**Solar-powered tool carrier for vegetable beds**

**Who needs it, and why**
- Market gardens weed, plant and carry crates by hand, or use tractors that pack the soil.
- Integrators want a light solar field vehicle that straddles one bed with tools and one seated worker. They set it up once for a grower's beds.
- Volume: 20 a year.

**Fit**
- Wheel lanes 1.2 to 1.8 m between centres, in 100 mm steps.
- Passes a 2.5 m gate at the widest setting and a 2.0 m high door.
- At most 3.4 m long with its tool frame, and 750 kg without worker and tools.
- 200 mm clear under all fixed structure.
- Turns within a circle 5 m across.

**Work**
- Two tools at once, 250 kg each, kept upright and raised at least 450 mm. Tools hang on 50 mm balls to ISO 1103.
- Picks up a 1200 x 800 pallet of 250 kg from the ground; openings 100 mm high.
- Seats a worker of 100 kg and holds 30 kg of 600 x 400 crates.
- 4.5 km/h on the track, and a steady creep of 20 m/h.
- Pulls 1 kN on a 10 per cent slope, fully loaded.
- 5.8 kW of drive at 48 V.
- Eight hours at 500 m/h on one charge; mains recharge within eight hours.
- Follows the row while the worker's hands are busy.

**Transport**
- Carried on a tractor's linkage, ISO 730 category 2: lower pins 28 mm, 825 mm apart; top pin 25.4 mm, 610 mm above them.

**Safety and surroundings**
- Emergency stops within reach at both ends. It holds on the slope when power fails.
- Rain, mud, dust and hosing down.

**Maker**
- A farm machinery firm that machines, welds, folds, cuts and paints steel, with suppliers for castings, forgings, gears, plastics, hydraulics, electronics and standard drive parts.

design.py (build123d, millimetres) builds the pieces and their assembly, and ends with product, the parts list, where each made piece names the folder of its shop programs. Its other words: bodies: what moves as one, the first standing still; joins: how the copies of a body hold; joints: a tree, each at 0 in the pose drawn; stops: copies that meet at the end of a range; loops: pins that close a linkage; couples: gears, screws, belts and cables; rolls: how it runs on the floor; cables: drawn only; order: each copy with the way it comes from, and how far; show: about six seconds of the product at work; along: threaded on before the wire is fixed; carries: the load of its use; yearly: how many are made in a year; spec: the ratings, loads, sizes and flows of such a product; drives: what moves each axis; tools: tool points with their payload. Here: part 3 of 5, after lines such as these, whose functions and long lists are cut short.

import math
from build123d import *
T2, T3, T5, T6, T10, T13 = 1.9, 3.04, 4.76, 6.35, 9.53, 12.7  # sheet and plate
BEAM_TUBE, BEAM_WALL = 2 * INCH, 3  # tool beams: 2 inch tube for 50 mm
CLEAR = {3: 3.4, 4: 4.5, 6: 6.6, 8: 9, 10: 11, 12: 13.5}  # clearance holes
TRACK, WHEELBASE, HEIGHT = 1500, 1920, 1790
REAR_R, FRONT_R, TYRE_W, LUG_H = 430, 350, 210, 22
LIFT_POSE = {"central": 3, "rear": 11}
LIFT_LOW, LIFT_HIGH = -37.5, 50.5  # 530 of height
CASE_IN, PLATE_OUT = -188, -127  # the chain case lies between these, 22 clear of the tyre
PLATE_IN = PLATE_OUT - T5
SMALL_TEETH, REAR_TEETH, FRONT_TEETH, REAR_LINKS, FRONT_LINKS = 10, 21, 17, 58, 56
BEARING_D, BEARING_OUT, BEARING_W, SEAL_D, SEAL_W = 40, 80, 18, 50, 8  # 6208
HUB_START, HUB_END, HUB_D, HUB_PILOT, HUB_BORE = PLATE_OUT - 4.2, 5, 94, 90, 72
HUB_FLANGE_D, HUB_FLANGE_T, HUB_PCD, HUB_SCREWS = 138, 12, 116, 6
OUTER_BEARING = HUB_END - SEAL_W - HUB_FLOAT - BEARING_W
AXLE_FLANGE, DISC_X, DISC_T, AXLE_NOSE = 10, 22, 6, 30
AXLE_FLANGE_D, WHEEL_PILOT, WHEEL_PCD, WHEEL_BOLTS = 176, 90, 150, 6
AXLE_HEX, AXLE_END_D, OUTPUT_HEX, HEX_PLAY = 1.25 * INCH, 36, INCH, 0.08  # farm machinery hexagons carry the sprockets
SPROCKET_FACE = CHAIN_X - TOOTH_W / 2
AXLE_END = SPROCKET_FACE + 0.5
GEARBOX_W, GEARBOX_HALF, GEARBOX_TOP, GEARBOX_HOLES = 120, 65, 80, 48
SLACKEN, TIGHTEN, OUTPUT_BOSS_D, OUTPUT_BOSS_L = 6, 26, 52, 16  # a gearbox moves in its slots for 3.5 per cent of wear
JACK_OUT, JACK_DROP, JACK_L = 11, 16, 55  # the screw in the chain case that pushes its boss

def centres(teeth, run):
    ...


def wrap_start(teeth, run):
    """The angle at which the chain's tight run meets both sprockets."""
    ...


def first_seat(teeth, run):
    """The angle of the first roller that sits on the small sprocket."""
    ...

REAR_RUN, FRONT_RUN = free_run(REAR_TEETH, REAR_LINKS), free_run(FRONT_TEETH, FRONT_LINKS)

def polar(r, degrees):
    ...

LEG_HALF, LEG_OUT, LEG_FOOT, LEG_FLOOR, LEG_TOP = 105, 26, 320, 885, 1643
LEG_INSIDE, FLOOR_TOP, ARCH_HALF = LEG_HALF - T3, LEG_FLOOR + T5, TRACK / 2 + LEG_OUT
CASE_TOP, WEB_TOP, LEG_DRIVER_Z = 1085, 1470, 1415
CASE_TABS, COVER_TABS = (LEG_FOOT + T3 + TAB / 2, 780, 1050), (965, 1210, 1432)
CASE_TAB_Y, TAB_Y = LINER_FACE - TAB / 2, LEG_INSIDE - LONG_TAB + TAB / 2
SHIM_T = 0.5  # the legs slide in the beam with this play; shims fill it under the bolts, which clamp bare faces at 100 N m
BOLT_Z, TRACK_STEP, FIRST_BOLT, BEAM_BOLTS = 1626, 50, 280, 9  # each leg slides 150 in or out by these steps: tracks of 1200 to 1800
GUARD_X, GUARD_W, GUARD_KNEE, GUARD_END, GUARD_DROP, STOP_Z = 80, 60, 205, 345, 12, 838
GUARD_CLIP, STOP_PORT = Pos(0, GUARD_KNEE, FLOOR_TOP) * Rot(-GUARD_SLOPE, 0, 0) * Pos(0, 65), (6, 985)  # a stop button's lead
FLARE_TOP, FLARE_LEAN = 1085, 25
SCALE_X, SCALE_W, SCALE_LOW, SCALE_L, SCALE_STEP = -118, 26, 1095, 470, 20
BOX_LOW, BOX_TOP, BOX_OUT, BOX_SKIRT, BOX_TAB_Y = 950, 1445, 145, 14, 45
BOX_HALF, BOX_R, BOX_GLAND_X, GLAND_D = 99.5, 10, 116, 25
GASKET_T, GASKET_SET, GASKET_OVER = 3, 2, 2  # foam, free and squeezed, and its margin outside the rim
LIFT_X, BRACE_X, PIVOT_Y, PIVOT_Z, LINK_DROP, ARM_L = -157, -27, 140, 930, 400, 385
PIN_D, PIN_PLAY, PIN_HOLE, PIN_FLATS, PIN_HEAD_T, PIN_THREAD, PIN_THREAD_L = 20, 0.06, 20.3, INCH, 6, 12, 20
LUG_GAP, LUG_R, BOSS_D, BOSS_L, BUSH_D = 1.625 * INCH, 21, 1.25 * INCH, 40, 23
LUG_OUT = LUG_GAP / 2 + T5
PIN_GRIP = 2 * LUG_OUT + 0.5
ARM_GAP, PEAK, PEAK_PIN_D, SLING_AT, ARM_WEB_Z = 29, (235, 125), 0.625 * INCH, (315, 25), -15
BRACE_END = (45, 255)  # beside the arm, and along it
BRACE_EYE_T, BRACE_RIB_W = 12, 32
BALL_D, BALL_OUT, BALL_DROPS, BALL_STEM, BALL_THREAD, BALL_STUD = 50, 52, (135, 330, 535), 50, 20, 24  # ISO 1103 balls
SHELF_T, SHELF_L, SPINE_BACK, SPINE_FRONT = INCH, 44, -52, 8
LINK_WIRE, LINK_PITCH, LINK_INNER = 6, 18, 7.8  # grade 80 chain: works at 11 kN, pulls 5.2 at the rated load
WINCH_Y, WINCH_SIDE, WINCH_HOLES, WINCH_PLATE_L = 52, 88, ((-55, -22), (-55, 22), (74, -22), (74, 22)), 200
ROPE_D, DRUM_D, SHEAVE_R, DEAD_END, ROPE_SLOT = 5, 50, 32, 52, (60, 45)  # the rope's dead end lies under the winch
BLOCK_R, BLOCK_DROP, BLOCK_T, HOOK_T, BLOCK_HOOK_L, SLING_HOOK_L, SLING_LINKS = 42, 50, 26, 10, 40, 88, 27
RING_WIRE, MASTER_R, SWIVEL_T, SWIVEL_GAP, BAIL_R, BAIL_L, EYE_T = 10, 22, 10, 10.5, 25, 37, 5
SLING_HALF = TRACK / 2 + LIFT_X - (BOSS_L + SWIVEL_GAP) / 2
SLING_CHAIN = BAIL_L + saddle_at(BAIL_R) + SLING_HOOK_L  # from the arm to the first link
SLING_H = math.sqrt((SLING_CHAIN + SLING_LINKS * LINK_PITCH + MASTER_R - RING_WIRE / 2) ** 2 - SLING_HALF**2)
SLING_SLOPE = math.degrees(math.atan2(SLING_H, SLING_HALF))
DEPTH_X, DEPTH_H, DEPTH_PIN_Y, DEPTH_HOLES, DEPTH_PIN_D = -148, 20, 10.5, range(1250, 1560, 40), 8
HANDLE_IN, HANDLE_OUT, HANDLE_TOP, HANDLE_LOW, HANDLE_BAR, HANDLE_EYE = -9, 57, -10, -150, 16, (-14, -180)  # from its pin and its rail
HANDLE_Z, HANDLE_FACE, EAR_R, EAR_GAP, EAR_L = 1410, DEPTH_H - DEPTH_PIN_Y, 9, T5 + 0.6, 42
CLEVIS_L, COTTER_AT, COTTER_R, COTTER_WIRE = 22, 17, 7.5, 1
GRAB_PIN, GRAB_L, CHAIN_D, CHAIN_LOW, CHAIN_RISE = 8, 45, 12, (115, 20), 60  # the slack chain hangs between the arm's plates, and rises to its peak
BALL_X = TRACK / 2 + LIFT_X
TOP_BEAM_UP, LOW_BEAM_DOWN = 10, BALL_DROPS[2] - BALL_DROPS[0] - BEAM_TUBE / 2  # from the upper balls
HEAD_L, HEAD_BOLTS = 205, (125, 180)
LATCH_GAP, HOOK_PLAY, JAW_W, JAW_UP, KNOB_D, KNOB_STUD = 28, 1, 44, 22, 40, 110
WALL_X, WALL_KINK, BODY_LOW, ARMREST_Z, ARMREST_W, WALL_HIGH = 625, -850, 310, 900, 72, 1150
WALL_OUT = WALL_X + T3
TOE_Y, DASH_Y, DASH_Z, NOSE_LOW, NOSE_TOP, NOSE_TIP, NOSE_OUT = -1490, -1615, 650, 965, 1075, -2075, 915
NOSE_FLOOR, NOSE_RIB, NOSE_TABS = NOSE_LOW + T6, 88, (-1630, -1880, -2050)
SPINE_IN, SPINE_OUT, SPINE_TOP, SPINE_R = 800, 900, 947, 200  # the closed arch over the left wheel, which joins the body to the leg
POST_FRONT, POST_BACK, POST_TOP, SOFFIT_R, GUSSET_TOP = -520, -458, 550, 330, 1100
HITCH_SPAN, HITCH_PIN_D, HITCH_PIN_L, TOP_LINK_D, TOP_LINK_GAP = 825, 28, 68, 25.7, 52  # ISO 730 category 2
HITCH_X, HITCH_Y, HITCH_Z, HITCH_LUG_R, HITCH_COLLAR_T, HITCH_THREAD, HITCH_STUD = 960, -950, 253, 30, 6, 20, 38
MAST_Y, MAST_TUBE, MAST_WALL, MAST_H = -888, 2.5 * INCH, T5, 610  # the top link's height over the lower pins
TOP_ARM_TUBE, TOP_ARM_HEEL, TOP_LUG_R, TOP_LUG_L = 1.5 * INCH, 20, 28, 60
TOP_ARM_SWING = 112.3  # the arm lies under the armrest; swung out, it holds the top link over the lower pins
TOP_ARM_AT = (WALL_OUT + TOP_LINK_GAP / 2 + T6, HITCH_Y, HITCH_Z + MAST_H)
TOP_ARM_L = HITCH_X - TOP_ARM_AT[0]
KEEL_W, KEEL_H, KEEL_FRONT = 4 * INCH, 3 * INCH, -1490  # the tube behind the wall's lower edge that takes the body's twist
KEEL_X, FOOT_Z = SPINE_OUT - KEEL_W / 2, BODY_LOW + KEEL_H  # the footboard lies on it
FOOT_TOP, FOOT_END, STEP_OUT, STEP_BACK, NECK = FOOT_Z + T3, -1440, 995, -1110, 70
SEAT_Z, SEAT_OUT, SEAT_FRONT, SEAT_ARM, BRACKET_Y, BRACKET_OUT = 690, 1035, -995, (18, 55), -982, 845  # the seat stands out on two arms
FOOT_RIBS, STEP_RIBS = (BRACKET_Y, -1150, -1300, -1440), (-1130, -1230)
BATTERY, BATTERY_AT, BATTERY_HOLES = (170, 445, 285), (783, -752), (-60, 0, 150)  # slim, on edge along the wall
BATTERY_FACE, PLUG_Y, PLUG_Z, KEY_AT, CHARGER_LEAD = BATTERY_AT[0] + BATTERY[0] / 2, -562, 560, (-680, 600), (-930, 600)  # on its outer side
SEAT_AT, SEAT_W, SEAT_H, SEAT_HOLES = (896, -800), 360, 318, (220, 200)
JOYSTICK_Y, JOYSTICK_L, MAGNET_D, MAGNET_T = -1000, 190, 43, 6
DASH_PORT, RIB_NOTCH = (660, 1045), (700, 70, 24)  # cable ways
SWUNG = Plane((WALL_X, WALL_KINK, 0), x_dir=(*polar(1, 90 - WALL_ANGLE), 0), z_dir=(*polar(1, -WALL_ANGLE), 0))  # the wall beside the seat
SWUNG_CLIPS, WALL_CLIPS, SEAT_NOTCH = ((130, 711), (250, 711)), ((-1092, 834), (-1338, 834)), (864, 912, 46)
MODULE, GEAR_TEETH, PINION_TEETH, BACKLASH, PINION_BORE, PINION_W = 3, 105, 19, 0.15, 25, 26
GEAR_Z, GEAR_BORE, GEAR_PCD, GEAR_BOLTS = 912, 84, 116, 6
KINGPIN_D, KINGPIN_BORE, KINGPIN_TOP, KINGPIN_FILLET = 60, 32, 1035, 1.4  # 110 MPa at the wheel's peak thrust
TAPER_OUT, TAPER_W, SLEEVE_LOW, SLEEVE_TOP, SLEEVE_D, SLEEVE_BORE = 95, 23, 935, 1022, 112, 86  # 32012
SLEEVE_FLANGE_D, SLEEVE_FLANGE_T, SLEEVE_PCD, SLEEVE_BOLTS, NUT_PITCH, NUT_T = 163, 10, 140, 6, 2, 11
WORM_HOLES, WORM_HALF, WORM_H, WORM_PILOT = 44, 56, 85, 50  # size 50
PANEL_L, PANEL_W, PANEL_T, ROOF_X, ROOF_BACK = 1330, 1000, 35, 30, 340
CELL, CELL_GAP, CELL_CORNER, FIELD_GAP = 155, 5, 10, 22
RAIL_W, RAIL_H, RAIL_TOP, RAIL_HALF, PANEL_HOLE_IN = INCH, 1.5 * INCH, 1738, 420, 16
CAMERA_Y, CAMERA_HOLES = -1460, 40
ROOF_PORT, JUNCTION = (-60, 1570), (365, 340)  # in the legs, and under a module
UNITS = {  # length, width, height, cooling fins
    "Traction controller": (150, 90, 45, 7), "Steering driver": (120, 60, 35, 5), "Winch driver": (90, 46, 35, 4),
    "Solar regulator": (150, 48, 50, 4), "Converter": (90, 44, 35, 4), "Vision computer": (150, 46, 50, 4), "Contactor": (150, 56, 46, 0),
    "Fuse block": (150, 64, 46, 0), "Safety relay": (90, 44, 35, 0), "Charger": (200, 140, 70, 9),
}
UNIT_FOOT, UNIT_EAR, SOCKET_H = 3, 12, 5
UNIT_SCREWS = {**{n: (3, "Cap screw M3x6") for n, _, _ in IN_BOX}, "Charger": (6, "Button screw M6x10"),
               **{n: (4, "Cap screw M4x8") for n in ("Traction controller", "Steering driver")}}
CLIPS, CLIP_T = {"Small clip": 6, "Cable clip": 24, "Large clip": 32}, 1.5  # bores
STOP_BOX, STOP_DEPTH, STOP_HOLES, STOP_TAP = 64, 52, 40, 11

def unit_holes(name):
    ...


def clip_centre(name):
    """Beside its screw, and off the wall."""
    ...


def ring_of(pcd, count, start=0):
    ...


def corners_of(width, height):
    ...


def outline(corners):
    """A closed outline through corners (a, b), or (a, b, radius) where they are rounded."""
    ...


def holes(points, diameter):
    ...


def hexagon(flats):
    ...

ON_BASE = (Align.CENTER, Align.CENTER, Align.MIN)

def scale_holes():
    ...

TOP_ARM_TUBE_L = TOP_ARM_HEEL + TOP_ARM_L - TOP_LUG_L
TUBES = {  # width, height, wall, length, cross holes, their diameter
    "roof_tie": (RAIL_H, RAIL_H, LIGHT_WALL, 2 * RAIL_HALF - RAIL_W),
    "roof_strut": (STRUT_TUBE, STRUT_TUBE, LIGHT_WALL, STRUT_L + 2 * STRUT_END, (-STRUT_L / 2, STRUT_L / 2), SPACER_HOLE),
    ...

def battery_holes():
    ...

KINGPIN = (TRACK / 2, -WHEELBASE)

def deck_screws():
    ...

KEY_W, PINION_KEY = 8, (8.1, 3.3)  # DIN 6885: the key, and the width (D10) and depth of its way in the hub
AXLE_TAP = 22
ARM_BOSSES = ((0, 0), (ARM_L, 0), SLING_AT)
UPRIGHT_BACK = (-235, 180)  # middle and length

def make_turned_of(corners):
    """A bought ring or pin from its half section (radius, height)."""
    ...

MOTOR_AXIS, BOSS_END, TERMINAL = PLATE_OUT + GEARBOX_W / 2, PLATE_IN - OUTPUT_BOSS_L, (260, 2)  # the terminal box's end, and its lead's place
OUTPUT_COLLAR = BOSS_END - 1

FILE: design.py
def make_gearbox_output():
    with BuildPart() as part:
        with BuildSketch(Plane.XZ):
            add(outline([(0, OUTPUT_COLLAR), (17, OUTPUT_COLLAR), (17, PLATE_OUT + 99.9), (0, PLATE_OUT + 99.9)]))
        revolve(axis=Axis.Z)
        with BuildSketch(Plane.XY.offset(AXLE_END)):
            add(hexagon(OUTPUT_HEX - HEX_PLAY))
        extrude(amount=OUTPUT_COLLAR - AXLE_END)
        with Locations(Pos(0, 0, AXLE_END) * Rot(180, 0, 0)):
            Hole(5, AXLE_TAP)
    return part.part


def make_motor_stage(diameter, start, length, terminal=False):
    """Motor, brake or encoder, in line behind the gearbox."""
    with BuildPart() as part:
        with Locations(Pos(0, GEARBOX_TOP + start, MOTOR_AXIS) * Rot(-90, 0, 0)):
            Cylinder(diameter / 2, length, align=ON_BASE)
        chamfer(part.edges().filter_by(GeomType.CIRCLE).sort_by(Axis.Y)[-1], 2)
        if terminal:
            with Locations((0, TERMINAL[0] - 30, TERMINAL[1] - 4)):
                Box(46, 60, 32)
    return part.part


WORM_MOTOR, PINION_LOW = (50, 44, 80, 158), GEAR_Z - 3  # motor: beside and above the output, diameter, end
WORM_END = PINION_LOW + 0.5 - NOSE_FLOOR


def make_steering_gearbox():
    y, z, d, end = WORM_MOTOR
    with BuildPart() as part:
        with BuildSketch():
            add(outline([(-WORM_HALF, -WORM_HALF, 10), (WORM_HALF, -WORM_HALF, 10), (WORM_HALF, y + d / 2, 4), (-WORM_HALF, y + d / 2, 10)]))
        extrude(amount=WORM_H)
        Cylinder(WORM_PILOT / 2, 4, align=(Align.CENTER, Align.CENTER, Align.MAX))
        extrude(Pos(0, 0, -4) * holes([(0, 0)], 32.1), 64, mode=Mode.SUBTRACT)
        extrude(holes(corners_of(2 * WORM_HOLES, 2 * WORM_HOLES), 8), 14, mode=Mode.SUBTRACT)
    return part.part


def make_steering_motor():
    y, z, d, end = WORM_MOTOR
    with BuildPart() as part:
        with Locations(Pos(WORM_HALF, y, z) * Rot(0, 90, 0)):
            Cylinder(d / 2, end - WORM_HALF, align=ON_BASE)
    return part.part


def make_steering_output():
    seat, r = PINION_LOW + PINION_W - NOSE_FLOOR, PINION_BORE / 2 - 0.01
    with BuildPart() as part:
        with BuildSketch(Plane.XZ):
            add(outline([(0, WORM_END + 16), (4, WORM_END + 16), (4, WORM_END), (r - 0.5, WORM_END), (r, WORM_END + 0.5), (r, seat), (16, seat),
                         (16, 59.9), (0, 59.9)]))
        revolve(axis=Axis.Z)
        with Locations((PINION_BORE / 2, 0, WORM_END + 1)):
            Box(6, KEY_W - 0.04, PINION_W - 2, align=ON_BASE)  # its key
    return part.part


def make_lock_nut():
    with BuildPart() as part:
        Cylinder(40, NUT_T, align=ON_BASE)
        Hole(KINGPIN_D / 2)
        with PolarLocations(40, 4):
            Box(6, 7, 3 * NUT_T, mode=Mode.SUBTRACT)
    return part.part


def make_taper_cup():
    return make_turned_of([(43.05, 5.5), (TAPER_OUT / 2, 5.5), (TAPER_OUT / 2, TAPER_W), (38.55, TAPER_W)])


def make_taper_cone():
    r = KINGPIN_D / 2
    return make_turned_of([(r, 0, 1.5), (38.5, 0), (43, 5.5), (38.5, TAPER_W), (r, TAPER_W)])


# ================================================================ bought: lifts
WINCH_GEAR, WINCH_BEARING, WINCH_MOTOR, WINCH_BRAKE = (-75, 0), (64, 84), (185, 80), (215, 60)  # along its axis; end and diameter


def make_winch():
    half = WINCH_SIDE / 2
    with BuildPart() as part:
        for start, end in (WINCH_GEAR, WINCH_BEARING):
            with BuildSketch(Plane.YZ.offset(start)):
                Circle(half)
                Rectangle(WINCH_SIDE, half, align=(Align.CENTER, Align.MIN))
            extrude(amount=end - start)
        with Locations((SHEAVE_R, 0, half - 3)):  # the bridge, which carries the pressure roller
            Box(2 * SHEAVE_R, 60, 6)
        with BuildSketch(Plane.YZ.offset(-SHEAVE_R)):
            with Locations((0, 10 - DEAD_END)):
                SlotCenterToCenter(20, 22, rotation=90)
            add(holes([(0, -DEAD_END)], 10), mode=Mode.SUBTRACT)
        extrude(amount=4, both=True)
        with Locations(Pos(SHEAVE_R, 0) * Rot(0, 90, 0)):
            Cylinder(15.05, 2 * SHEAVE_R + 20, mode=Mode.SUBTRACT)
        with Locations(*[(x, y, half) for x, y in WINCH_HOLES]):
            Hole(4, 14)
    return part.part


def make_winch_motor():
    with BuildPart() as part:
        for end, diameter in (WINCH_MOTOR, WINCH_BRAKE):
            with BuildSketch(Plane.YZ.offset(WINCH_BEARING[1])):
                Circle(diameter / 2)
            extrude(amount=end - WINCH_BEARING[1])
    return part.part


def make_winch_drum():  # without its groove
    half = [(0, -9.9), (15, -9.9), (15, 1), (36, 1), (36, 4), (DRUM_D / 2, 4)]
    return make_turned_of(half + [(r, 2 * SHEAVE_R - z) for r, z in half[::-1]])


def hook_shank(play):
    """The flat shank and head by which the hook hangs in the block, along y."""
    neck, head, top = 6 + play, 9 + play, 12 + play
    with BuildPart() as part:
        with BuildSketch(Plane.YZ):
            add(outline([(0, -neck), (7, -neck), (7, -head), (top, -head), (top, head), (7, head), (7, neck), (0, neck)]))
        extrude(amount=HOOK_T / 2 + play, both=True)
    return part.part


def make_hoist_block():
    """Cheeks and sheave in one, with the crosshead toward -y."""
    r, w, groove = BLOCK_R, BLOCK_T / 2, SHEAVE_R - ROPE_D / 2 - 0.2
    half = [(0, w), (9, w), (9, w - 3), (r - 3, w - 3), (r, w - 6), (r, 4), (groove, 4)]
    with BuildPart() as part:
        add(make_turned_of([(a, -b) for a, b in half] + half[::-1]))
        with Locations((0, -BLOCK_DROP)):
            Box(26, 14, 2 * (w - 2), align=(Align.CENTER, Align.MIN, Align.CENTER))
            add(hook_shank(0.1), mode=Mode.SUBTRACT)
    return part.part


def make_hook_of(length):  # flat sides and a shut latch
    """A forged hook, along y from its saddle to its shank."""
    with BuildPart() as part:
        with BuildSketch(Plane.YZ):
            with Locations((7, 0)):
                Circle(18)
            add(outline([(7, -18), (length, -6), (length, 6), (7, 18)]))
            with Locations((9, 1)):
                Circle(9.06, mode=Mode.SUBTRACT)
            add(outline([(9, -8), (length - 12, 0), (length - 12, 7), (9, 15)]), mode=Mode.SUBTRACT)
        extrude(amount=HOOK_T / 2, both=True)
    return part.part


def make_block_hook():
    with BuildPart() as part:
        add(make_hook_of(BLOCK_HOOK_L))
        with Locations((0, BLOCK_HOOK_L)):
            add(hook_shank(0))
    return part.part


def make_sling_hook():
    eye = SLING_HOOK_L - LINK_WIRE / 2
    with BuildPart() as part:
        add(make_hook_of(SLING_HOOK_L - 2 * LINK_WIRE))
        with BuildSketch(Plane.YZ):
            SlotCenterPoint((eye - 3, 0), (eye, 0), 21)
            add(holes([(eye, 0)], LINK_WIRE + 3), mode=Mode.SUBTRACT)
        extrude(amount=EYE_T / 2, both=True)
    return part.part


def make_load_ring():
    """A swivel on the arm's pin; its bail lies along y, as the sling's leg does."""
    with BuildPart() as part:
        with Locations((0, BAIL_L)):
            Torus(BAIL_R, RING_WIRE / 2, rotation=(0, 90, 0))
        with Locations((0, BAIL_L)):
            Box(RING_WIRE, 2 * BAIL_R, 3 * BAIL_R, align=(Align.CENTER, Align.MAX, Align.CENTER), mode=Mode.SUBTRACT)
        with BuildSketch(Plane.XZ):
            add(holes([(0, -BAIL_R), (0, BAIL_R)], RING_WIRE))
        extrude(amount=-BAIL_L)
        Cylinder(RING_WIRE / 2 - 0.2, 2 * BAIL_R + RING_WIRE + 1)
        with Locations(Rot(0, 0, -SLING_SLOPE) * Rot(90, 0, 0)):
            Cylinder(19, SWIVEL_T)
            Cylinder(BUSH_D / 2, SWIVEL_GAP, mode=Mode.SUBTRACT)
    return part.part


def make_link_of(pitch, inner):
    with BuildPart() as part:
        with BuildSketch(Plane.YZ):
            SlotOverall(pitch + 2 * LINK_WIRE, inner + 2 * LINK_WIRE)
            SlotOverall(pitch, inner, mode=Mode.SUBTRACT)
        extrude(amount=LINK_WIRE / 2, both=True)
        chamfer(part.faces().filter_by(Axis.X).edges(), LINK_WIRE / 4)
    return part.part


def sling_leg(side):
    """At an arm's pin, with y along the leg."""
    return Rot(0, 90 - 90 * side, 0) * Pos(-SLING_HALF, 0) * Rot(0, 0, SLING_SLOPE - 90)


def make_sling():
    """Two legs of chain on a master ring, about the middle between the arms' pins; y points to the winch."""
    link = make_link_of(LINK_PITCH, LINK_INNER)
    with BuildPart() as part:
        with Locations((0, SLING_H)):
            Torus(MASTER_R, RING_WIRE / 2)
        with Locations(*[sling_leg(s) * Pos(0, SLING_CHAIN + (k + 0.5) * LINK_PITCH) * Rot(0, 90 * (k % 2), 0) for s in (-1, 1)
                         for k in range(SLING_LINKS)]):
            add(link)
    return part.part


def make_grab_hook():
    """Along y from its clevis pin to the chain's seat."""
    with BuildPart() as part:
        with BuildSketch(Plane.YZ):
            SlotCenterPoint((7, 0), (0, 0), 18)
        extrude(amount=T6 / 2 + 5, both=True)
        with Locations((0, 13)):
            Box(T6 + 1, 30, 30, align=(Align.CENTER, Align.MAX, Align.CENTER), mode=Mode.SUBTRACT)
        Cylinder(GRAB_PIN / 2, T6 + 13, rotation=(0, 90, 0))
        with BuildSketch(Plane.YZ):
            add(outline([(14, -8), (GRAB_L + 8, -12, 10), (GRAB_L + 8, 13, 10), (GRAB_L - 18, 13, 2), (GRAB_L - 18, 6, 2), (GRAB_L + 2, 5, 4),
                         (GRAB_L + 2, -5, 4), (GRAB_L - 24, -2), (14, 8)]))
        extrude(amount=EYE_T / 2, both=True)
    return part.part


def make_clevis_pin():
    r = DEPTH_PIN_D / 2
    with BuildPart() as part:
        add(make_turned_of([(0, -CLEVIS_L), (r - 1, -CLEVIS_L), (r, 2 - CLEVIS_L), (r, 0), (7, 0), (7, 2), (6, 3), (0, 3)]))
        with BuildSketch(Plane.YZ):
            add(holes([(0, -COTTER_AT)], 2.5))
        extrude(amount=DEPTH_PIN_D, both=True, mode=Mode.SUBTRACT)
    return part.part


def make_ring_cotter():  # a closed ring, without its second turn
    with BuildPart() as part:
        Torus(COTTER_R, COTTER_WIRE / 2)
    return part.part


def make_star_knob():
    with BuildPart() as part:
        Cylinder(10, 8, align=ON_BASE)
        with BuildSketch(Plane.XY.offset(8)):
            Circle(KNOB_D / 2)
            add(holes(ring_of(KNOB_D + 6, 7), 12), mode=Mode.SUBTRACT)
        extrude(amount=12)
        Cylinder(5, KNOB_STUD, align=(Align.CENTER, Align.CENTER, Align.MAX))
    return part.part


def turnbuckle_line(start, end, barrel):
    """(radius, place) of two threaded shanks and their barrel."""
    return [(0, start), (8, start), (8, start + 45), (10, start + 45), (barrel, start + 75), (barrel, end - 75), (10, end - 45), (8, end - 45),
            (8, end), (0, end)]


def make_lower_link():
    with BuildPart() as part:
        with BuildSketch():
            add(outline(turnbuckle_line(12, ARM_L - 12, 14)))
        revolve(axis=Axis.Y)
        with BuildSketch(Plane.YZ):
            add(holes([(0, 0), (ARM_L, 0)], 36))
        extrude(amount=BOSS_L / 2, both=True)
        with BuildSketch(Plane.YZ):
            add(holes([(0, 0), (ARM_L, 0)], BUSH_D))
        extrude(amount=BOSS_L / 2, both=True, mode=Mode.SUBTRACT)
    return part.part


def make_brace():
    end = (BRACE_END[0] - (BRACE_X - LIFT_X), BRACE_END[1])
    with BuildPart() as part:
        with BuildSketch(Plane.XY.rotated((0, 0, math.degrees(math.atan2(-end[0], end[1]))))):
            add(outline(turnbuckle_line(12, math.hypot(*end) - 38, 13)))
        revolve(axis=Axis((0, 0, 0), (*end, 0)))
        with BuildSketch():
            SlotCenterPoint((end[0] * 0.93, end[1] * 0.93), end, 30)
            add(holes([end], 12.3), mode=Mode.SUBTRACT)
        extrude(amount=BRACE_EYE_T / 2, both=True)
        Cylinder(18, BOSS_L, rotation=(0, 90, 0))
        Cylinder(BUSH_D / 2, BOSS_L, rotation=(0, 90, 0), mode=Mode.SUBTRACT)
    return part.part


def make_tow_ball():
    with BuildPart() as part:
        with BuildSketch(Plane.XZ):
            with BuildLine():
                neck, flat = (14, -math.sqrt((BALL_D / 2) ** 2 - 14**2)), (9, math.sqrt((BALL_D / 2) ** 2 - 9**2))
                ThreePointArc(neck, (BALL_D / 2, 0), flat)
                Polyline(flat, (0, flat[1]), (0, -BALL_STEM - BALL_STUD), (BALL_THREAD / 2, -BALL_STEM - BALL_STUD), (BALL_THREAD / 2, -BALL_STEM),
                         (19, -BALL_STEM), (19, 9 - BALL_STEM), (14, 14 - BALL_STEM), neck)
            make_face()
        revolve(axis=Axis.Z)
        with Locations((0, -19, -BALL_STEM), (0, 19, -BALL_STEM)):  # spanner flats
            Box(40, 6, 14, align=ON_BASE, mode=Mode.SUBTRACT)
    return part.part


HEAD_HALF = BEAM_TUBE / 2 + 3.2


def make_coupling_head():
    """A trailer coupling for square tube, about its ball; +x runs along the beam."""
    top = TOP_BEAM_UP + HEAD_HALF - 0.2
    with BuildPart() as part:
        with BuildSketch(Plane.XY.offset(-15)):
            Circle(33)
            Rectangle(HEAD_L, 2 * HEAD_HALF, align=(Align.MIN, Align.CENTER))
        extrude(amount=top + 15)
        chamfer(part.faces().sort_by(Axis.Z)[-1].edges(), 2.5)
        with BuildSketch(Plane.XZ):  # the lever
            add(outline([(35, top), (62, top), (62, top + 22, 6), (175, top + 22, 5), (175, top + 36, 5), (45, top + 40, 12)]))
        extrude(amount=11, both=True)
        with Locations((HEAD_L, 0, TOP_BEAM_UP + BEAM_TUBE / 2)):
            Box(2 * (HEAD_L - 60), BEAM_TUBE + 0.1, 80, align=(Align.CENTER, Align.CENTER, Align.MAX), mode=Mode.SUBTRACT)
        Sphere(BALL_D / 2 + 0.02, rotation=(0, 0, 90), mode=Mode.SUBTRACT)
        with Locations((0, 0, -4)):  # the sprung jaw closes under the ball
            Cone(BALL_D / 2 + 1.5, BALL_D / 2 - 0.5, 11, rotation=(0, 0, 90), align=(Align.CENTER, Align.CENTER, Align.MAX), mode=Mode.SUBTRACT)
        extrude(Plane.XZ * holes([(x, TOP_BEAM_UP) for x in HEAD_BOLTS], CLEAR[10]), HEAD_HALF, both=True, mode=Mode.SUBTRACT)
    return part.part


# ================================================================ bought: roof, seat and electrics
GLASS_TOP, GLASS_T, MODULE_NUT = PANEL_T - 1.5, 5, 14


def module_holes():
    return corners_of(2 * RAIL_HALF, PANEL_W - 2 * PANEL_HOLE_IN)


def make_solar_module():
    with BuildPart() as part:
        Box(PANEL_L, PANEL_W - 0.4, PANEL_T, align=ON_BASE)
        with Locations((0, 0, GLASS_TOP)):
            Box(PANEL_L - 20, PANEL_W - 20, 2, align=ON_BASE, mode=Mode.SUBTRACT)
        with Locations((0, 0, 2)):
            Box(PANEL_L - 4, PANEL_W - 4.4, GLASS_TOP - GLASS_T - 2, align=ON_BASE, mode=Mode.SUBTRACT)
        Box(PANEL_L - 60, PANEL_W - 60, 2, align=ON_BASE, mode=Mode.SUBTRACT)
        with Locations((*JUNCTION, GLASS_TOP - GLASS_T - 20)):
            Box(90, 70, 20, align=ON_BASE)
        extrude(holes(module_holes(), 13), MODULE_NUT)  # rivet nuts
        extrude(holes(module_holes(), 8), MODULE_NUT, mode=Mode.SUBTRACT)
    return part.part


def make_cell_field():
    pitch = CELL + CELL_GAP
    with BuildPart() as part:
        with BuildSketch():
            with GridLocations(pitch, pitch, 4, 6):
                Rectangle(CELL, CELL)
            chamfer(vertices(), CELL_CORNER)
            with GridLocations(0, pitch, 1, 6):  # ribbons
                Rectangle(3 * pitch, 3)
            with Locations((pitch / 2, 0)):
                Rectangle(3, 5 * pitch)
        extrude(amount=1)
    return part.part


def make_seat():
    with BuildPart() as part:
        with BuildSketch(Plane.YZ):
            add(outline([(-195, 0, 25), (175, 0, 50), (222, SEAT_H - 10, 26), (160, SEAT_H, 26), (105, 95, 60), (-220, 82, 35)]))
        extrude(amount=SEAT_W / 2, both=True)
        with BuildSketch(Plane.XZ):  # round shoulders
            Rectangle(2 * SEAT_W, 500, align=(Align.CENTER, Align.MIN))
            add(outline([(-SEAT_W / 2 - 1, -10), (SEAT_W / 2 + 1, -10), (SEAT_W / 2 + 1, SEAT_H + 2, 60), (-SEAT_W / 2 - 1, SEAT_H + 2, 60)]),
                mode=Mode.SUBTRACT)
        extrude(amount=300, both=True, mode=Mode.SUBTRACT)
        with BuildSketch(Plane.YZ):  # the hollow between the bolsters
            add(outline([(-240, 55), (130, 55, 60), (192, SEAT_H + 15), (-240, SEAT_H + 15)]))
        extrude(amount=SEAT_W / 2 - 42, both=True, mode=Mode.SUBTRACT)
        extrude(holes(corners_of(*SEAT_HOLES), 8), 14, mode=Mode.SUBTRACT)
    return part.part


def make_battery():
    on_face = lambda y, z: Pos(BATTERY[0] / 2, y - BATTERY_AT[1], z - FOOT_TOP) * Rot(0, 90, 0)
    with BuildPart() as part:
        with BuildSketch():
            RectangleRounded(*BATTERY[:2], 6)
        extrude(amount=BATTERY[2])
        with Locations(on_face(PLUG_Y - 4, PLUG_Z - 30)):  # the keyed main plug, with the roof's beside it
            Box(60, 36, 38, align=ON_BASE)
        with Locations(on_face(*CHARGER_LEAD)):  # both charging sockets lie ahead of the isolator
            Cylinder(9, 2, align=ON_BASE)
        with Locations(on_face(*KEY_AT)):  # the isolator's knob
            Cylinder(22, 4)
            Box(40, 8, 20)
        with Locations(*[on_face(BATTERY_AT[1] + s * 110, FOOT_TOP + 90) for s in (-1, 1)]):
            Box(30, 110, 30, mode=Mode.SUBTRACT)  # grips
        extrude(holes(battery_holes(), 8), 14, mode=Mode.SUBTRACT)
    return part.part

def sockets_on(name):
    """Place and cable diameter of each lead that plugs into the top of such a unit."""
    (length, width, height, _), found = UNITS[name], {}
    for frame in (place.inverse() for place in PLACES[name]):
        for d, end in ((c["d"], c["through"][k][1]) for c in CABLES for k in (0, -1)):
            x, y, z = (round(v, 1) for v in spot(frame, *end))
            if abs(x) < length / 2 - UNIT_EAR and abs(y) <= width / 2 and z == height:
                found[x, y] = max(d, found.get((x, y), 0))
    return found.items()


def make_unit_of(name):
    """A sealed electrical unit on a foot with two ears, with keyed sockets."""
    length, width, height, fins = UNITS[name]
    with BuildPart() as part:
        with BuildSketch():
            RectangleRounded(length, width, 4)
            add(holes(unit_holes(name), CLEAR[UNIT_SCREWS[name][0]]), mode=Mode.SUBTRACT)
        extrude(amount=UNIT_FOOT)
        with BuildSketch():
            RectangleRounded(length - 2 * UNIT_EAR, width, 4)
        extrude(amount=height)
        if fins:
            with Locations((0, 0, height)):
                with GridLocations(0, width / (fins + 1), 1, fins):
                    Box(length / 2, 3, 12, mode=Mode.SUBTRACT)
        if name == "Charger":
            with Locations((-60, 0, height)):  # the mains inlet under its flap
                Cylinder(21, 10, align=ON_BASE)
        if sockets_on(name):
            for grow, low, mode in ((3, height - SOCKET_H, Mode.ADD), (1, height, Mode.SUBTRACT)):
                with BuildSketch(Plane.XY.offset(low)):
                    for at, d in sockets_on(name):
                        with Locations(at):
                            Circle(d / 2 + grow)
                extrude(amount=height + SOCKET_H - low, mode=mode)
    return part.part


def make_stop_box():
    with BuildPart() as part:
        with BuildSketch():
            RectangleRounded(STOP_BOX, STOP_BOX, 7)
        extrude(amount=STOP_DEPTH)
        chamfer(part.faces().sort_by(Axis.Z)[-1].edges(), 3)
        extrude(holes([(s * STOP_HOLES / 2, 0) for s in (-1, 1)], 4), STOP_TAP, mode=Mode.SUBTRACT)
    return part.part


def make_stop_head():
    return make_turned_of([(0, 0), (14, 0), (14, 18), (20, 18), (20, 32, 4), (0, 35)])


def make_grommet_of(hole, bore):
    return make_turned_of([(bore / 2, 2), (hole / 2 + 2.5, 2), (hole / 2 + 2.5, 0), (hole / 2 + 0.1, 0), (hole / 2 + 0.1, -5), (hole / 2 - 0.5, -6),
                           (bore / 2, -6)])


GLAND_THREAD_L, GLAND_NUT_T, SWITCH_L = 9, 5, 38


def make_cable_gland():
    with BuildPart() as part:
        extrude(hexagon(GLAND_D + 4), 5)
        Cylinder(GLAND_D / 2 + 1.5, 21, align=ON_BASE)
        chamfer(part.faces().sort_by(Axis.Z)[-1].edges(), 3)
        Cylinder(GLAND_D / 2, GLAND_THREAD_L, align=(Align.CENTER, Align.CENTER, Align.MAX))
        Hole(9.5)
    return part.part


def make_switch_of(grip):
    """A rotary panel switch with its key or knob."""
    with BuildPart() as part:
        Cylinder(GLAND_D / 2 + 2, 8, align=ON_BASE)
        chamfer(part.faces().sort_by(Axis.Z)[-1].edges(), 2)
        Cylinder(GLAND_D / 2, GLAND_THREAD_L, align=(Align.CENTER, Align.CENTER, Align.MAX))
        Cylinder(GLAND_D / 2 - 2, SWITCH_L, align=(Align.CENTER, Align.CENTER, Align.MAX))
        with Locations((0, 0, 8)):
            Box(*grip, align=ON_BASE)
    return part.part


def make_clip_of(name):
    """A P-clip about its screw; the cables run along x."""
    side, height = clip_centre(name)
    with BuildPart() as part:
        with BuildSketch(Plane.YZ):
            add(outline([(-6, 0), (side, 0), (side, CLIP_T), (-6, CLIP_T)]))
            with Locations((side, height)):
                Circle(height - 0.1)
                Circle(CLIPS[name] / 2, mode=Mode.SUBTRACT)
        extrude(amount=6, both=True)
        Hole(CLEAR[4] / 2, CLIP_T)
    return part.part


def make_thin_nut_of(d, flats, height):
    with BuildPart() as part:
        extrude(hexagon(flats), height)
        Hole(d / 2)
    return part.part


def make_shim():
    with BuildPart() as part:
        with BuildSketch():
            RectangleRounded(35, 30, 3)
            with Locations((0, 10)):
                SlotCenterToCenter(20, CLEAR[12], rotation=90, mode=Mode.SUBTRACT)
        extrude(amount=SHIM_T)
    return part.part


def make_lid_gasket():  # drawn free; the box's rim presses into it
    with BuildPart() as part:
        with BuildSketch(Plane.YZ.offset(BOX_OUT - T2)):
            with Locations((0, (BOX_LOW + BOX_TOP) / 2)):
                for grow, mode in ((GASKET_OVER, Mode.ADD), (-T3, Mode.SUBTRACT)):
                    RectangleRounded(2 * (BOX_HALF + grow), BOX_TOP - BOX_LOW + 2 * grow, BOX_R + grow, mode=mode)
        extrude(amount=-GASKET_T)
    return part.part


def make_joystick():
    with BuildPart() as part:
        with BuildSketch():
            RectangleRounded(ARMREST_W - 4, JOYSTICK_L, 10)
        extrude(amount=45)
        Cylinder(MAGNET_D / 2, MAGNET_T, align=ON_BASE, mode=Mode.SUBTRACT)
        with BuildSketch(Plane.XZ.offset(-55)):
            add(outline([(0, 45), (20, 45), (6, 68), (6, 82), (12, 90), (10, 112), (0, 115)]))
        revolve(axis=Axis((0, 55, 0), (0, 0, 1)))
        extrude(Pos(0, 0, 45) * holes([(-14, -5), (14, -5), (-14, -30), (14, -30)], 13), 5)
        extrude(Pos(0, 0, 45) * holes([(0, -66)], 30), 20)  # its stop button
    return part.part


CAMERA = (90, 70, 62)


def make_camera():
    with BuildPart() as part:
        Box(*CAMERA, align=(Align.CENTER, Align.CENTER, Align.MAX))
        chamfer(part.edges().filter_by(Axis.X).group_by(Axis.Z)[0].sort_by(Axis.Y)[0], 35)
        with Locations(Pos(0, 17.5 - CAMERA[1] / 2, 17.5 - CAMERA[2]) * Rot(135, 0, 0)):
            with GridLocations(30, 0, 3, 1):
                Cylinder(10, 6)
        extrude(holes([(0, s * CAMERA_HOLES / 2) for s in (-1, 1)], 8), -16, mode=Mode.SUBTRACT)
    return part.part


# ================================================================ bought: fasteners
FLATS = {8: 13, 10: 16, 12: 18, 20: 30}
BOLT_HEADS, NUT_HEIGHTS = {8: 5.3, 10: 6.4, 12: 7.5}, {10: (8.4, 11.4), 12: (10.8, 14.4), 20: (18, 24)}
CAP_HEADS = {3: (5.5, 3, 2.5), 4: (7, 4, 3), 8: (13, 8, 6), 10: (16, 10, 8)}
BUTTON_HEADS = {3: (5.7, 1.65, 2), 6: (10.5, 3.3, 4), 8: (14, 4.4, 5)}
SCREWS = {"Cap screw": "ISO4762", "Button screw": "ISO7380", "Bolt": "ISO4017"}


def make_screw_of(name):
    kind, size = name.rsplit(" M", 1)
    d, length = map(int, size.split("x"))
    with BuildPart() as part:
        Cylinder(d / 2, length, align=(Align.CENTER, Align.CENTER, Align.MAX))
        if kind == "Bolt":
            with BuildSketch():
                RegularPolygon(FLATS[d] / 2, 6, major_radius=False)
            extrude(amount=BOLT_HEADS[d])
        else:
            across, high, key = (CAP_HEADS if kind == "Cap screw" else BUTTON_HEADS)[d]
            with BuildSketch(Plane.XZ):
                add(outline([(0, 0), (across / 2, 0),
                             *([(across / 2, high)] if kind == "Cap screw" else [(across / 2, high / 6), (across * 0.4, high * 0.65),
                                     (key * 0.6, high)]), (0, high)]))
            revolve(axis=Axis.Z)
            with BuildSketch(Plane.XY.offset(high)):
                RegularPolygon(key / 2, 6, major_radius=False)
            extrude(amount=-high * 0.55, mode=Mode.SUBTRACT)
    return part.part


def make_nut_of(d):
    with BuildPart() as part:
        with BuildSketch():
            RegularPolygon(FLATS[d] / 2, 6, major_radius=False)
        extrude(amount=NUT_HEIGHTS[d][0])
        Cylinder(FLATS[d] / 2 - 0.6, NUT_HEIGHTS[d][1], align=ON_BASE)
        Hole(d / 2)
    return part.part


# ================================================================ where each copy lies, what holds it, and how it gets there
PLACES, BODIES, JOINS = {}, {"chassis": []}, []
JOINTS, STOPS, LOOPS, COUPLES, DRIVES, WHEELS = [], [], [], [], [], []
SLING_FRAMES, STOP_FRAMES = {}, {}
X, Y, Z = Vector(1, 0, 0), Vector(0, 1, 0), Vector(0, 0, 1)
ACROSS = Plane.YZ.location  # turns a piece's z to x, and its x to y


def facing(point, way, x_dir=None):
    return Plane(origin=point, z_dir=way, x_dir=x_dir).location


def spot(frame, *point):
    return [round(v, 3) for v in (frame * Pos(*point)).position]


def heading(frame, way):
    return [round(v, 5) for v in (frame * Pos(way)).position - frame.position]


class Bench:
    """One sub-assembly. Places and moves are given in its frame; moves lead from a copy's place outward."""

    def __init__(self, name, frame=Location(), body="chassis", steps=None):
        self.name, self.frame, self.body, self.steps = name, frame, body, [] if steps is None else steps

    def at(self, frame=Location(), body=None):
        return Bench(self.name, self.frame * frame, body or self.body, self.steps)

    def copy(self, piece, place=Location(), body=None, **joins):
        PLACES.setdefault(piece, []).append(self.frame * place)
        name = f"{piece}-{len(PLACES[piece])}"
        BODIES.setdefault(body or self.body, []).append(name)
        for how, others in joins.items():
            JOINS.extend([name, other, how] for other in ([others] if isinstance(others, str) else others))
        return name

    def step(self, copies, *moves, **words):
        ways = [Vector(heading(self.frame, m)) for m in moves]
        if len(ways) == 1:
            words |= {"from": list(ways[0].normalized()), "travel": round(ways[0].length)}
        elif ways:
            words["path"] = [list(w) for w in ways]
        self.steps.append({"put": copies, **words})
        return copies

    def put(self, piece, place=Location(), *moves, **words):
        return self.step([self.copy(piece, place, **words)], *moves)[0]

    def many(self, piece, places, *moves, **words):
        return self.step([self.copy(piece, p, **words) for p in places], *moves)

    def screws(self, piece, points, way, *then, **words):
        """Screws, nuts or washers whose faces bear at points and that come from way."""
        length = int(piece.rpartition("x")[2]) if "x" in piece else 20
        return self.many(piece, [facing(p, way) for p in points], way * (length + 5), *then, **words)

    def bolted(self, bolt, point, way, grip, *then):
        self.screws(bolt, [point], way)
        self.screws("Nut " + bolt.split()[-1].partition("x")[0], [Vector(point) - way * grip], -way, *then)

    def grommets(self, piece, points, way, wall):
        self.many(piece, [facing(p, way) for p in points], way * 15, press=wall)

    def clip(self, name, place):
        self.at(place).put(name, Location(), Z * 15)
        self.at(place).screws("Cap screw M4x6", [(0, 0, CLIP_T)], Z)

    def pin(self, way):
        """A pivot pin through the origin, its head toward way."""
        self.put("Pivot pin", facing(way * LUG_OUT, way), way * 73)
        for piece, under in (("Washer M12", 0), ("Nut M12", 2.5)):
            self.put(piece, facing(way * (LUG_OUT - PIN_GRIP - under), -way), -way * (PIN_THREAD_L + 1 - under))

    def unit(self, name, place, *moves):
        copy = self.put(name, place, *(moves or [Vector(heading(place, Z)) * 150]))
        self.at(place).screws(UNIT_SCREWS[name][1], [(x, y, UNIT_FOOT) for x, y in unit_holes(name)], Z)
        return copy

    def take(self, other, *moves):
        self.steps.append({"group": other.name, "steps": other.steps})
        self.step(["@" + other.name], *moves)


def hinge(name, on, moves, frame, axis=Z, **words):
    JOINTS.append({"name": name, "type": "hinge", "on": on, "moves": moves, "at": spot(frame, 0, 0, 0), "axis": heading(frame, axis), **words})


def jack_at(axle_z, teeth, run, lean):
    """The top of the lug under a gearbox's boss; z points along the chain."""
    line = Pos(0, 0, axle_z) * ACROSS * Rot(0, 0, lean)
    return line * facing((0, centres(teeth, run) - OUTPUT_BOSS_D / 2 - JACK_DROP, PLATE_IN - JACK_OUT), Y, -Z)


def weld_drive_seats(bench, plate, axle_z, teeth, run, lean):
    bench.put("Hub pad", Pos(PLATE_IN, 0, axle_z) * ACROSS, -X * 60, weld=plate)
    bench.put("Jack lug", jack_at(axle_z, teeth, run, lean), -X * 60, weld=plate)


def fit_drive(bench, name, axle_z, teeth, run, lean, turn, way_in):
    """Hub, gearmotor and chain of one wheel; gives the wheel's frame."""
    wheel, rotor, size = name + " wheel", name + " gearbox output", "Front" if lean else "Rear"
    axis, phase = Pos(0, 0, axle_z) * ACROSS, Rot(0, 0, wrap_start(teeth, run))
    line = axis * Rot(0, 0, lean)
    far = line * Pos(0, centres(teeth, run))
    hub = Bench(name + " hub", bench.frame * axis, bench.body)
    turning = hub.at(Rot(0, 0, lean) * phase, wheel)
    housing, rings = hub.put("Hub housing"), []
    for z, way in ((HUB_START, -Z * 30), (OUTER_BEARING, Z * 40)):
        rings.append(hub.step([hub.copy("Hub bearing outer", Pos(0, 0, z)), turning.copy("Hub bearing inner", Pos(0, 0, z))], way)[1])
        if z == HUB_START:
            turning.put("Hub spacer", Pos(0, 0, z + BEARING_W), Z * 120)
    hub.put("Hub seal", Pos(0, 0, HUB_END - SEAL_W), Z * 20, press=housing)
    axle = Bench(name + " axle", turning.frame, wheel)
    axle.put("Wheel flange", Location(), Z * 30, weld=axle.put("Axle", press=rings))
    turning.take(axle, Z * 160)
    bench.take(hub, X * 60)
    bench.at(axis).screws("Bolt M8x20", [(x, y, PLATE_IN - T6) for x, y in ring_of(HUB_PCD, HUB_SCREWS)], -Z)
    unit, output = bench.at(far * Rot(0, 0, turn - lean)), bench.at(far * Rot(0, 0, first_seat(teeth, run)), rotor)
    parts = [unit.copy(p) for p in ("Wheel gearbox", "Wheel motor", "Wheel brake", "Wheel encoder")] + [output.copy("Gearbox output")]
    bench.step(parts, *way_in)
    unit.screws("Bolt M8x16", [(x, y, PLATE_IN) for x, y in corners_of(2 * GEARBOX_HOLES, 2 * GEARBOX_HOLES)], -Z)
    bench.at(jack_at(axle_z, teeth, run, lean)).screws(f"Cap screw M10x{JACK_L}", [(0, 0, JACK_DROP - JACK_L)], -Z)
    sprockets = []
    for shaft, piece in ((output, "Motor sprocket"), (bench.at(line * phase, wheel), size + " sprocket")):
        sprockets.append(shaft.put(piece, Location(), -Z * 60))
        shaft.put("End washer", Pos(0, 0, SPROCKET_FACE - T5), -Z * 30)
        shaft.screws("Bolt M10x20", [(0, 0, SPROCKET_FACE - T5)], -Z)
    chain = bench.step([bench.copy(size + " drive chain", line)], in_place="threaded")[0]
    hinge(wheel, bench.body, wheel, bench.frame * axis, Z * (-1 if name == "right" else 1))
    hinge(rotor, bench.body, rotor, bench.frame * far, Z * (-1 if name == "right" else 1))
    COUPLES.append({"follows": rotor, "drive": wheel, "between": sprockets, "belt": chain})
    ratio = GEARBOX_RATIO * teeth / SMALL_TEETH
    DRIVES.append({"joint": wheel, "by": [parts[0], parts[-1]], "rated": round(MOTOR_NM * ratio * DRIVE_YIELD),
                   "peak": round(1.8 * MOTOR_NM * ratio * DRIVE_YIELD), "speed": round(6 * MOTOR_RPM / ratio), "brake": True})
    return bench.frame * line * phase


MOTOR_NM, MOTOR_RPM, GEARBOX_RATIO, DRIVE_YIELD = 6.15, 3000, 45, 0.92  # 1.93 kW a wheel: 5.2 km/h


def fit_wheel(bench, name, frame):
    wheel, size = bench.at(frame, name + " wheel"), "Front" if name == "front" else "Rear"
    tyre = wheel.copy(size + " tyre", Rot(0 if name == "right" else 180, 0, 0))  # the lugs point the same way on both sides
    wheel.step([wheel.copy(size + " rim"), tyre], Z * 260)
    wheel.screws("Bolt M12x20", [(x, y, DISC_X + DISC_T) for x, y in ring_of(WHEEL_PCD, WHEEL_BOLTS)], Z)
    if name in SIDES:
        WHEELS.append([name + " wheel", tyre])


def fit_stop(bench, place):
    stop = bench.at(place)
    stop.step([stop.copy("Stop box"), stop.copy("Stop head", Pos(0, 0, STOP_DEPTH))], Z * 60)
    stop.screws("Cap screw M4x12", [(s * STOP_HOLES / 2, 0, -T3) for s in (-1, 1)], -Z)


def weld_leg(leg):
    """Gives its floor, its sill, and the front and the rear cheek."""
    web = leg.put("Leg web")
    floor = leg.put("Leg floor", Pos(0, 0, LEG_FLOOR), X * 60, weld=web)
    sill = leg.put("Leg sill", Location(), X * 30, weld=floor)
    sole = leg.put("Leg sole", Pos((CASE_IN + PLATE_IN) / 2, 0, LEG_FOOT), -X * 60, weld=web)
    shelf = leg.put("Leg shelf", Pos(0, 0, CASE_TOP), -X * 60, weld=web)
    lintel = leg.put("Leg lintel", Pos(0, 0, WEB_TOP + T5), Z * 30, weld=web)
    weld_drive_seats(leg, web, REAR_R, REAR_TEETH, REAR_RUN, 0)
    leg.many("Cover tab", [facing((CASE_IN + T2, e * CASE_TAB_Y, CASE_TABS[0]), -X, Y) for e in (-1, 1)], -X * 30, weld=sole)
    cheeks = []
    for e in (-1, 1):
        side, turned = Bench(f"{leg.name} cheek {e + 3 >> 1}", leg.frame), Rot(0, 0, 90 - 90 * e)
        piece = "Left rear cheek" if (leg.name, e) == ("left leg", 1) else "Leg cheek"
        cheek = side.put(piece, Pos(0, e * (LEG_HALF - T3 / 2)), weld=[web, floor, sill, sole, shelf, lintel])
        side.put("Nut bar", Pos(0, e * (LEG_INSIDE - T13 / 2), BOLT_Z), -Y * e * 30, weld=cheek)
        liner = side.put("Leg liner", Pos(0, e * (LEG_INSIDE - T5 / 2)), -Y * e * 30, weld=[cheek, web])
        side.put("Brace rib", Pos(0, e * (LEG_INSIDE - BRACE_RIB_W / 2), PIVOT_Z), -Y * e * 30, weld=[cheek, web, sill])
        side.many("Cover tab", [facing((CASE_IN + T2, e * CASE_TAB_Y, z), -X, Y) for z in CASE_TABS[1:]], -Y * e * 30, weld=liner)
        side.many("Long tab", [facing((LEG_OUT - T3, e * TAB_Y, z), X, Y * e) for z in COVER_TABS], -Y * e * 30, weld=cheek)
        pivots = [(LIFT_X, PIVOT_Z), (LIFT_X, PIVOT_Z - LINK_DROP), (BRACE_X, PIVOT_Z)]
        side.many("Pivot lug", [Pos(x + s * (LUG_OUT - T5 / 2), e * PIVOT_Y, z) * turned for x, z in pivots for s in (-1, 1)], Y * e * 30, weld=cheek)
        side.put("Depth rail", Pos(DEPTH_X, e * LEG_HALF) * turned, Y * e * 30, weld=cheek)
        leg.take(side, Y * e * 100)
        cheeks.append(cheek)
    leg.put("Haunch skin", Location(), Vector(-100, 0, -100), weld=[*cheeks, shelf, lintel])
    leg.put("Leg cap", Pos(0, 0, LEG_TOP), Z * 30, weld=cheeks)
    leg.put("Shoulder skin", Location(), X * 100, weld=[*cheeks, lintel])
    return floor, sill, cheeks


def weld_guard(leg, floor, cheeks):
    """The right wheel's guard."""
    ledge = leg.put("Guard ledge", Pos(0, 0, LEG_FLOOR), X * 60, weld=floor)
    for e, cheek in zip((-1, 1), cheeks):
        guard = leg.put("Guard strip", Pos(GUARD_X, 0) * Rot(0, 0, 90 - 90 * e), X * 80, weld=ledge)
        leg.put("Guard web", Pos(GUARD_X + GUARD_W / 2 + T3 / 2, 0) * Rot(0, 0, 90 - 90 * e), X * 30, weld=guard)
        leg.put("Flare", Pos(0, e * LEG_HALF, FLARE_TOP) * Rot(e * FLARE_LEAN, 0, 0) * Pos(0, e * T3 / 2), Vector(0, e * 60, 60), weld=[cheek, guard])


def weld_outrigger(vehicle, floor, sill, cheeks):
    """The closed box over the left wheel, in which the body's arch ends; gives its wall."""
    box = Bench("outrigger")
    wall = box.put("Outrigger", weld=cheeks)
    for z, leg_plate in ((LEG_FLOOR, floor), (SPINE_TOP - T5, sill)):
        box.put("Outrigger deck", Pos(0, 0, z), -X * 130, weld=[wall, leg_plate])
    tail = box.put("Tail strip", Pos(TRACK / 2 + GUARD_X, 0), Y * 30, weld=wall)
    box.put("Tail web", Pos(TRACK / 2 + GUARD_X + GUARD_W / 2 + T3 / 2, 0), X * 30, weld=[wall, tail])
    vehicle.take(box, X * 60)
    return wall


def weld_side_body(vehicle, leg_cheek, outrigger):
    body = Bench("side body")
    wall = body.put("Body wall", weld=leg_cheek)
    floor = body.put("Body floor", Location(), X * 100, weld=wall)
    middle = Vector(WALL_OUT + MAST_TUBE / 2, MAST_Y, FOOT_TOP + TUBES["hitch_mast"][3] / 2)
    mast = body.put("Hitch mast", facing(middle, X, Z), X * 100, weld=[wall, floor])
    lugs = body.many("Mast lug", [Pos(TOP_ARM_AT) * Pos(0, 0, s * (LUG_OUT - T5 / 2)) for s in (-1, 1)], -Y * 30, weld=mast)
    body.put("Armrest", Location(), X * 100, weld=[wall, mast])
    nose = body.put("Nose floor", Pos(0, 0, NOSE_LOW), X * 100, weld=[wall, floor])
    ribs = body.many("Nose rib", [Pos(0, KINGPIN[1] + s * (NOSE_RIB + T5 / 2)) for s in (-1, 1)], Z * 120, weld=[wall, nose])
    plate = body.put("Nose plate", Location(), -Y * 60, weld=wall)
    neck = body.put("Dash back", Location(), X * 300, weld=[wall, floor])
    cheek = body.put("Nose cheek", Location(), X * 200, weld=[floor, nose, plate, neck, *ribs])
    for x, y in deck_screws():
        body.put("Cover tab", Pos(x, y, NOSE_TOP), Z * 30, weld=wall if x < KINGPIN[0] else cheek)
    spine = body.put("Body spine", Location(), X * 220, weld=[wall, floor, outrigger])
    sole = body.put("Post sole", Pos(0, 0, BODY_LOW), -Z * 30, weld=[wall, spine])
    cheeks = [body.put("Spine cheek", Pos(x, 0), way * 30, weld=[spine, sole, outrigger]) for x, way in ((SPINE_IN + T5 / 2, -X), (SPINE_OUT - T5 / 2, X))]
    cap = body.put("Post cap", Pos(0, 0, POST_TOP), Z * 60, weld=[wall, spine, cheeks[0]])
    body.put("Body post", Location(), Vector(15, 60, 0), weld=[*cheeks, cap, wall, sole, outrigger])
    low = BODY_LOW + KEEL_H / 2
    keel = body.put("Keel", facing((KEEL_X, (KEEL_FRONT + POST_FRONT) / 2, low), Z, Y), -Z * 90, weld=[floor, spine])
    body.put("Keel cap", Pos(KEEL_X, KEEL_FRONT - T3 / 2, low), -Y * 20, weld=keel)
    body.many("Foot rib", [Pos(0, y, FOOT_Z) for y in FOOT_RIBS], -Z * 90, weld=[floor, keel, wall])
    body.many("Step rib", [Pos(0, y, FOOT_Z) for y in STEP_RIBS], -Z * 90, weld=[floor, keel])
    lug_at = lambda e, out: Vector(HITCH_X, HITCH_Y + e * (HITCH_SPAN / 2 - HITCH_COLLAR_T - out), HITCH_Z)
    body.many("Hitch lug", [Pos(lug_at(e, T13 / 2)) for e in (-1, 1)], -Z * 90, weld=keel)
    arms = [body.put("Seat bracket", Pos(0, BRACKET_Y), X * 300, weld=[wall, floor]),
            body.put("Seat arm", Pos(0, POST_FRONT + T5 / 2), X * 30, weld=spine)]
    body.put("Seat plate", Pos(0, 0, SEAT_Z), X * 400, weld=[wall, mast, spine, *arms])
    vehicle.take(body, -Y * 600)
    for e in (-1, 1):
        vehicle.put("Hitch pin", facing(lug_at(e, -HITCH_COLLAR_T), Y * e, Z), Y * e * (HITCH_STUD + 2))
        vehicle.put("Nut M20", facing(lug_at(e, T13), -Y * e), -Y * e * 30)
    vehicle.grommets("Large grommet", [(DASH_PORT[0], DASH_Y + T3, DASH_PORT[1])], Y, floor)
    for place in [SWUNG.location * Pos(*at, T3) for at in SWUNG_CLIPS] + [facing((WALL_OUT, *at), X, -Y) for at in WALL_CLIPS]:
        vehicle.clip("Cable clip", place)

    frame = Pos(TOP_ARM_AT) * Rot(0, 0, -90)
    arm = Bench("top link arm", frame, "top link arm")
    tube = arm.put("Top link arm", Pos(TOP_ARM_TUBE_L / 2 - TOP_ARM_HEEL, 0) * Rot(90, 0, 0))
    bridge = arm.put("Top link bridge", facing((TOP_ARM_L - TOP_LUG_L, 0, 0), X, Y), X * 30, weld=tube)
    ears = [arm.put("Top link lug", Pos(TOP_ARM_L, s * (TOP_LINK_GAP + T6) / 2), Y * s * 30, weld=bridge) for s in (-1, 1)]
    washers = [arm.put("Friction washer", facing((0, 0, s * TOP_ARM_TUBE / 2), Z * s), Z * s * 10, glue=tube) for s in (-1, 1)]
    vehicle.take(arm, X * 100)
    vehicle.at(frame).pin(Z)
    hinge("top link arm", "chassis", "top link arm", frame, range=[0, TOP_ARM_SWING], holds_by=[washers[0], lugs[0]])
    STOPS.extend({"joint": "top link arm", "at": at, "between": pair} for at, pair in ((0, [ears[0], wall]), (TOP_ARM_SWING, [tube, mast])))


SIDES, ENDS = {"left": 1, "right": -1}, {"central": -1, "rear": 1}
STOP_ENDS = {"left": (1,), "right": (-1, 1)}


def leg_frame(side):
    return Pos(SIDES[side] * TRACK / 2, 0) * Rot(0, 0, 90 - 90 * SIDES[side])


def guard_clip(e):
    return Pos(GUARD_X, 0) * Rot(0, 0, 90 - 90 * e) * GUARD_CLIP * Rot(0, 0, 90 * e)


def fit_scales(leg):
    for k in (-1, 1):
        face = facing((SCALE_X, k * LEG_HALF, SCALE_LOW), Y * k, -X * k)
        leg.put("Scale", face, Y * k * 20)
        leg.at(face).screws("Button screw M3x5", [(0, y, T2) for y in scale_holes()], Z)


def fit_depth_stop(bench, end, side, root):
    """Handle, pin and grab hook; their chain is among the ropes."""
    out = ENDS[end] * SIDES[side]
    handle = Bench(f"{end} {side} handle", root * Pos(out * (DEPTH_X - LIFT_X), LEG_HALF + DEPTH_PIN_Y - PIVOT_Y, HANDLE_Z - PIVOT_Z))
    plate = handle.put("Handle", Pos(0, HANDLE_FACE + T6 / 2) * Rot(0, 0, 90 - 90 * out))
    handle.many("Handle ear", [Pos(s * out * (EAR_GAP + T5) / 2, 0) for s in (-1, 1)], -Y * 20, weld=plate)
    bench.at(root).take(handle, Y * 40)
    pinned = bench.at(handle.frame * facing((-out * (EAR_GAP / 2 + T5), 0, 0), -X * out, Y))
    pin = pinned.put("Clevis pin", Location(), Z * (CLEVIS_L + 2))
    pinned.step([pinned.copy("Ring cotter", Pos(0, out * (COTTER_R - 0.6), -COTTER_AT), linked=pin)], in_place="threaded")
    hook = handle.frame * facing((out * HANDLE_EYE[0], HANDLE_FACE + T6 / 2, HANDLE_EYE[1]), -X, Y)
    bench.step([bench.copy("Grab hook", hook, linked=plate)], in_place="opened")
    STOP_FRAMES[end, side] = hook, root


def fit_lift(bench, end, side):
    """Arm, brace, lower link, upright and depth stop of one corner; gives its balls."""
    e, s, angle, name = ENDS[end], SIDES[side], LIFT_POSE[end], f"{end} {side}"
    out = e * s  # the way from the arm to its wheel
    root = Pos(s * BALL_X, e * PIVOT_Y, PIVOT_Z) * Rot(0, 0, 90 - 90 * e)
    swung, tip = root * Rot(angle, 0, 0), root * Pos(0, *polar(ARM_L, angle))
    carrier = "rear tool frame" if end == "rear" else name + " upright"
    pin = lambda frame, body: bench.at(frame, body).pin(-X * out)
    bush = lambda on, eye, y, z: on.put("Pivot bush", facing((-BOSS_L / 2, y, z), X), -X * 50, press=eye)

    arm = Bench(name + " arm", swung, name + " arm")
    bosses = arm.many("Arm boss", [facing((0, *at), -X) for at in ARM_BOSSES])
    web, peak_pin = arm.put("Arm web", Pos(0, 0, ARM_WEB_Z), -Z * 30), arm.put("Peak pin", facing((0, *PEAK), X), Z * 30)
    plates = [arm.put("Arm plate", Pos(k * out * (ARM_GAP + T5) / 2, 0), X * k * out * 30, weld=[*bosses, web, peak_pin]) for k in (-1, 1)]
    flip = Rot(0, 90 - 90 * out, 0)
    arm.put("Brace tab", Pos(out * BRACE_END[0], BRACE_END[1], -(BRACE_EYE_T + T6) / 2) * flip * Pos(0, 0, -T6 / 2), X * out * 50, weld=plates[1])
    for at, boss in zip(ARM_BOSSES, bosses):
        bush(arm, boss, *at)
    brace = Bench(name + " brace", swung * Pos(out * (BRACE_X - LIFT_X), 0), arm.body)
    bush(brace, brace.put("Brace", flip), 0, 0)
    arm.take(brace, Z * 50)
    arm.bolted("Bolt M12x35", (out * BRACE_END[0], BRACE_END[1], BRACE_EYE_T / 2), Z, BRACE_EYE_T + T6)
    bench.at(root).take(arm, Y * 46, -X * out * 220)
    pin(root * Pos(out * (BRACE_X - LIFT_X), 0), "chassis")
    pin(root, "chassis")
    link = Bench(name + " link", root * Pos(0, 0, -LINK_DROP) * Rot(angle, 0, 0), name + " link")
    rod = link.put("Lower link")
    for y in (0, ARM_L):
        bush(link, rod, y, 0)
    bench.at(root).take(link, Y * 60)
    pin(root * Pos(0, 0, -LINK_DROP), "chassis")

    upright = Bench(name + " upright", tip, carrier)
    back = upright.put("Upright back", Pos(0, SPINE_BACK + T5 / 2, UPRIGHT_BACK[0]))
    sides = [upright.put("Upright plate", Pos(k * (LUG_OUT - T5 / 2), 0), X * k * 30, weld=back) for k in (-1, 1)]
    upright.many("Ball shelf", [Pos(0, BALL_OUT, -d - BALL_STEM - SHELF_T / 2) for d in BALL_DROPS], Y * 60, weld=sides)
    balls = upright.many("Tow ball", [Pos(0, BALL_OUT, -d) for d in BALL_DROPS], Z * 30, Y * 70)
    bench.at(tip).take(upright, Y * 90)
    for drop in (0, LINK_DROP):
        pin(tip * Pos(0, 0, -drop), carrier)
    fit_depth_stop(bench, end, side, root)

    lead = side == "right"
    lift = f"{end} lift" if lead else name + " arm"
    hinge(lift, "chassis", name + " arm", root, X, **({"range": [LIFT_LOW - angle, LIFT_HIGH - angle]} if lead else {}))
    hinge(name + " link", "chassis", name + " link", root * Pos(0, 0, -LINK_DROP), X)
    if lead or end == "central":
        hinge(carrier, name + " arm", carrier, tip, X)
    else:
        close_loop(name + " arm", carrier, tip)
    close_loop(name + " link", carrier, tip * Pos(0, 0, -LINK_DROP))
    return balls


def close_loop(a, b, frame):
    LOOPS.append({"between": [a, b], "at": spot(frame, 0, 0, 0), "axis": [1, 0, 0]})
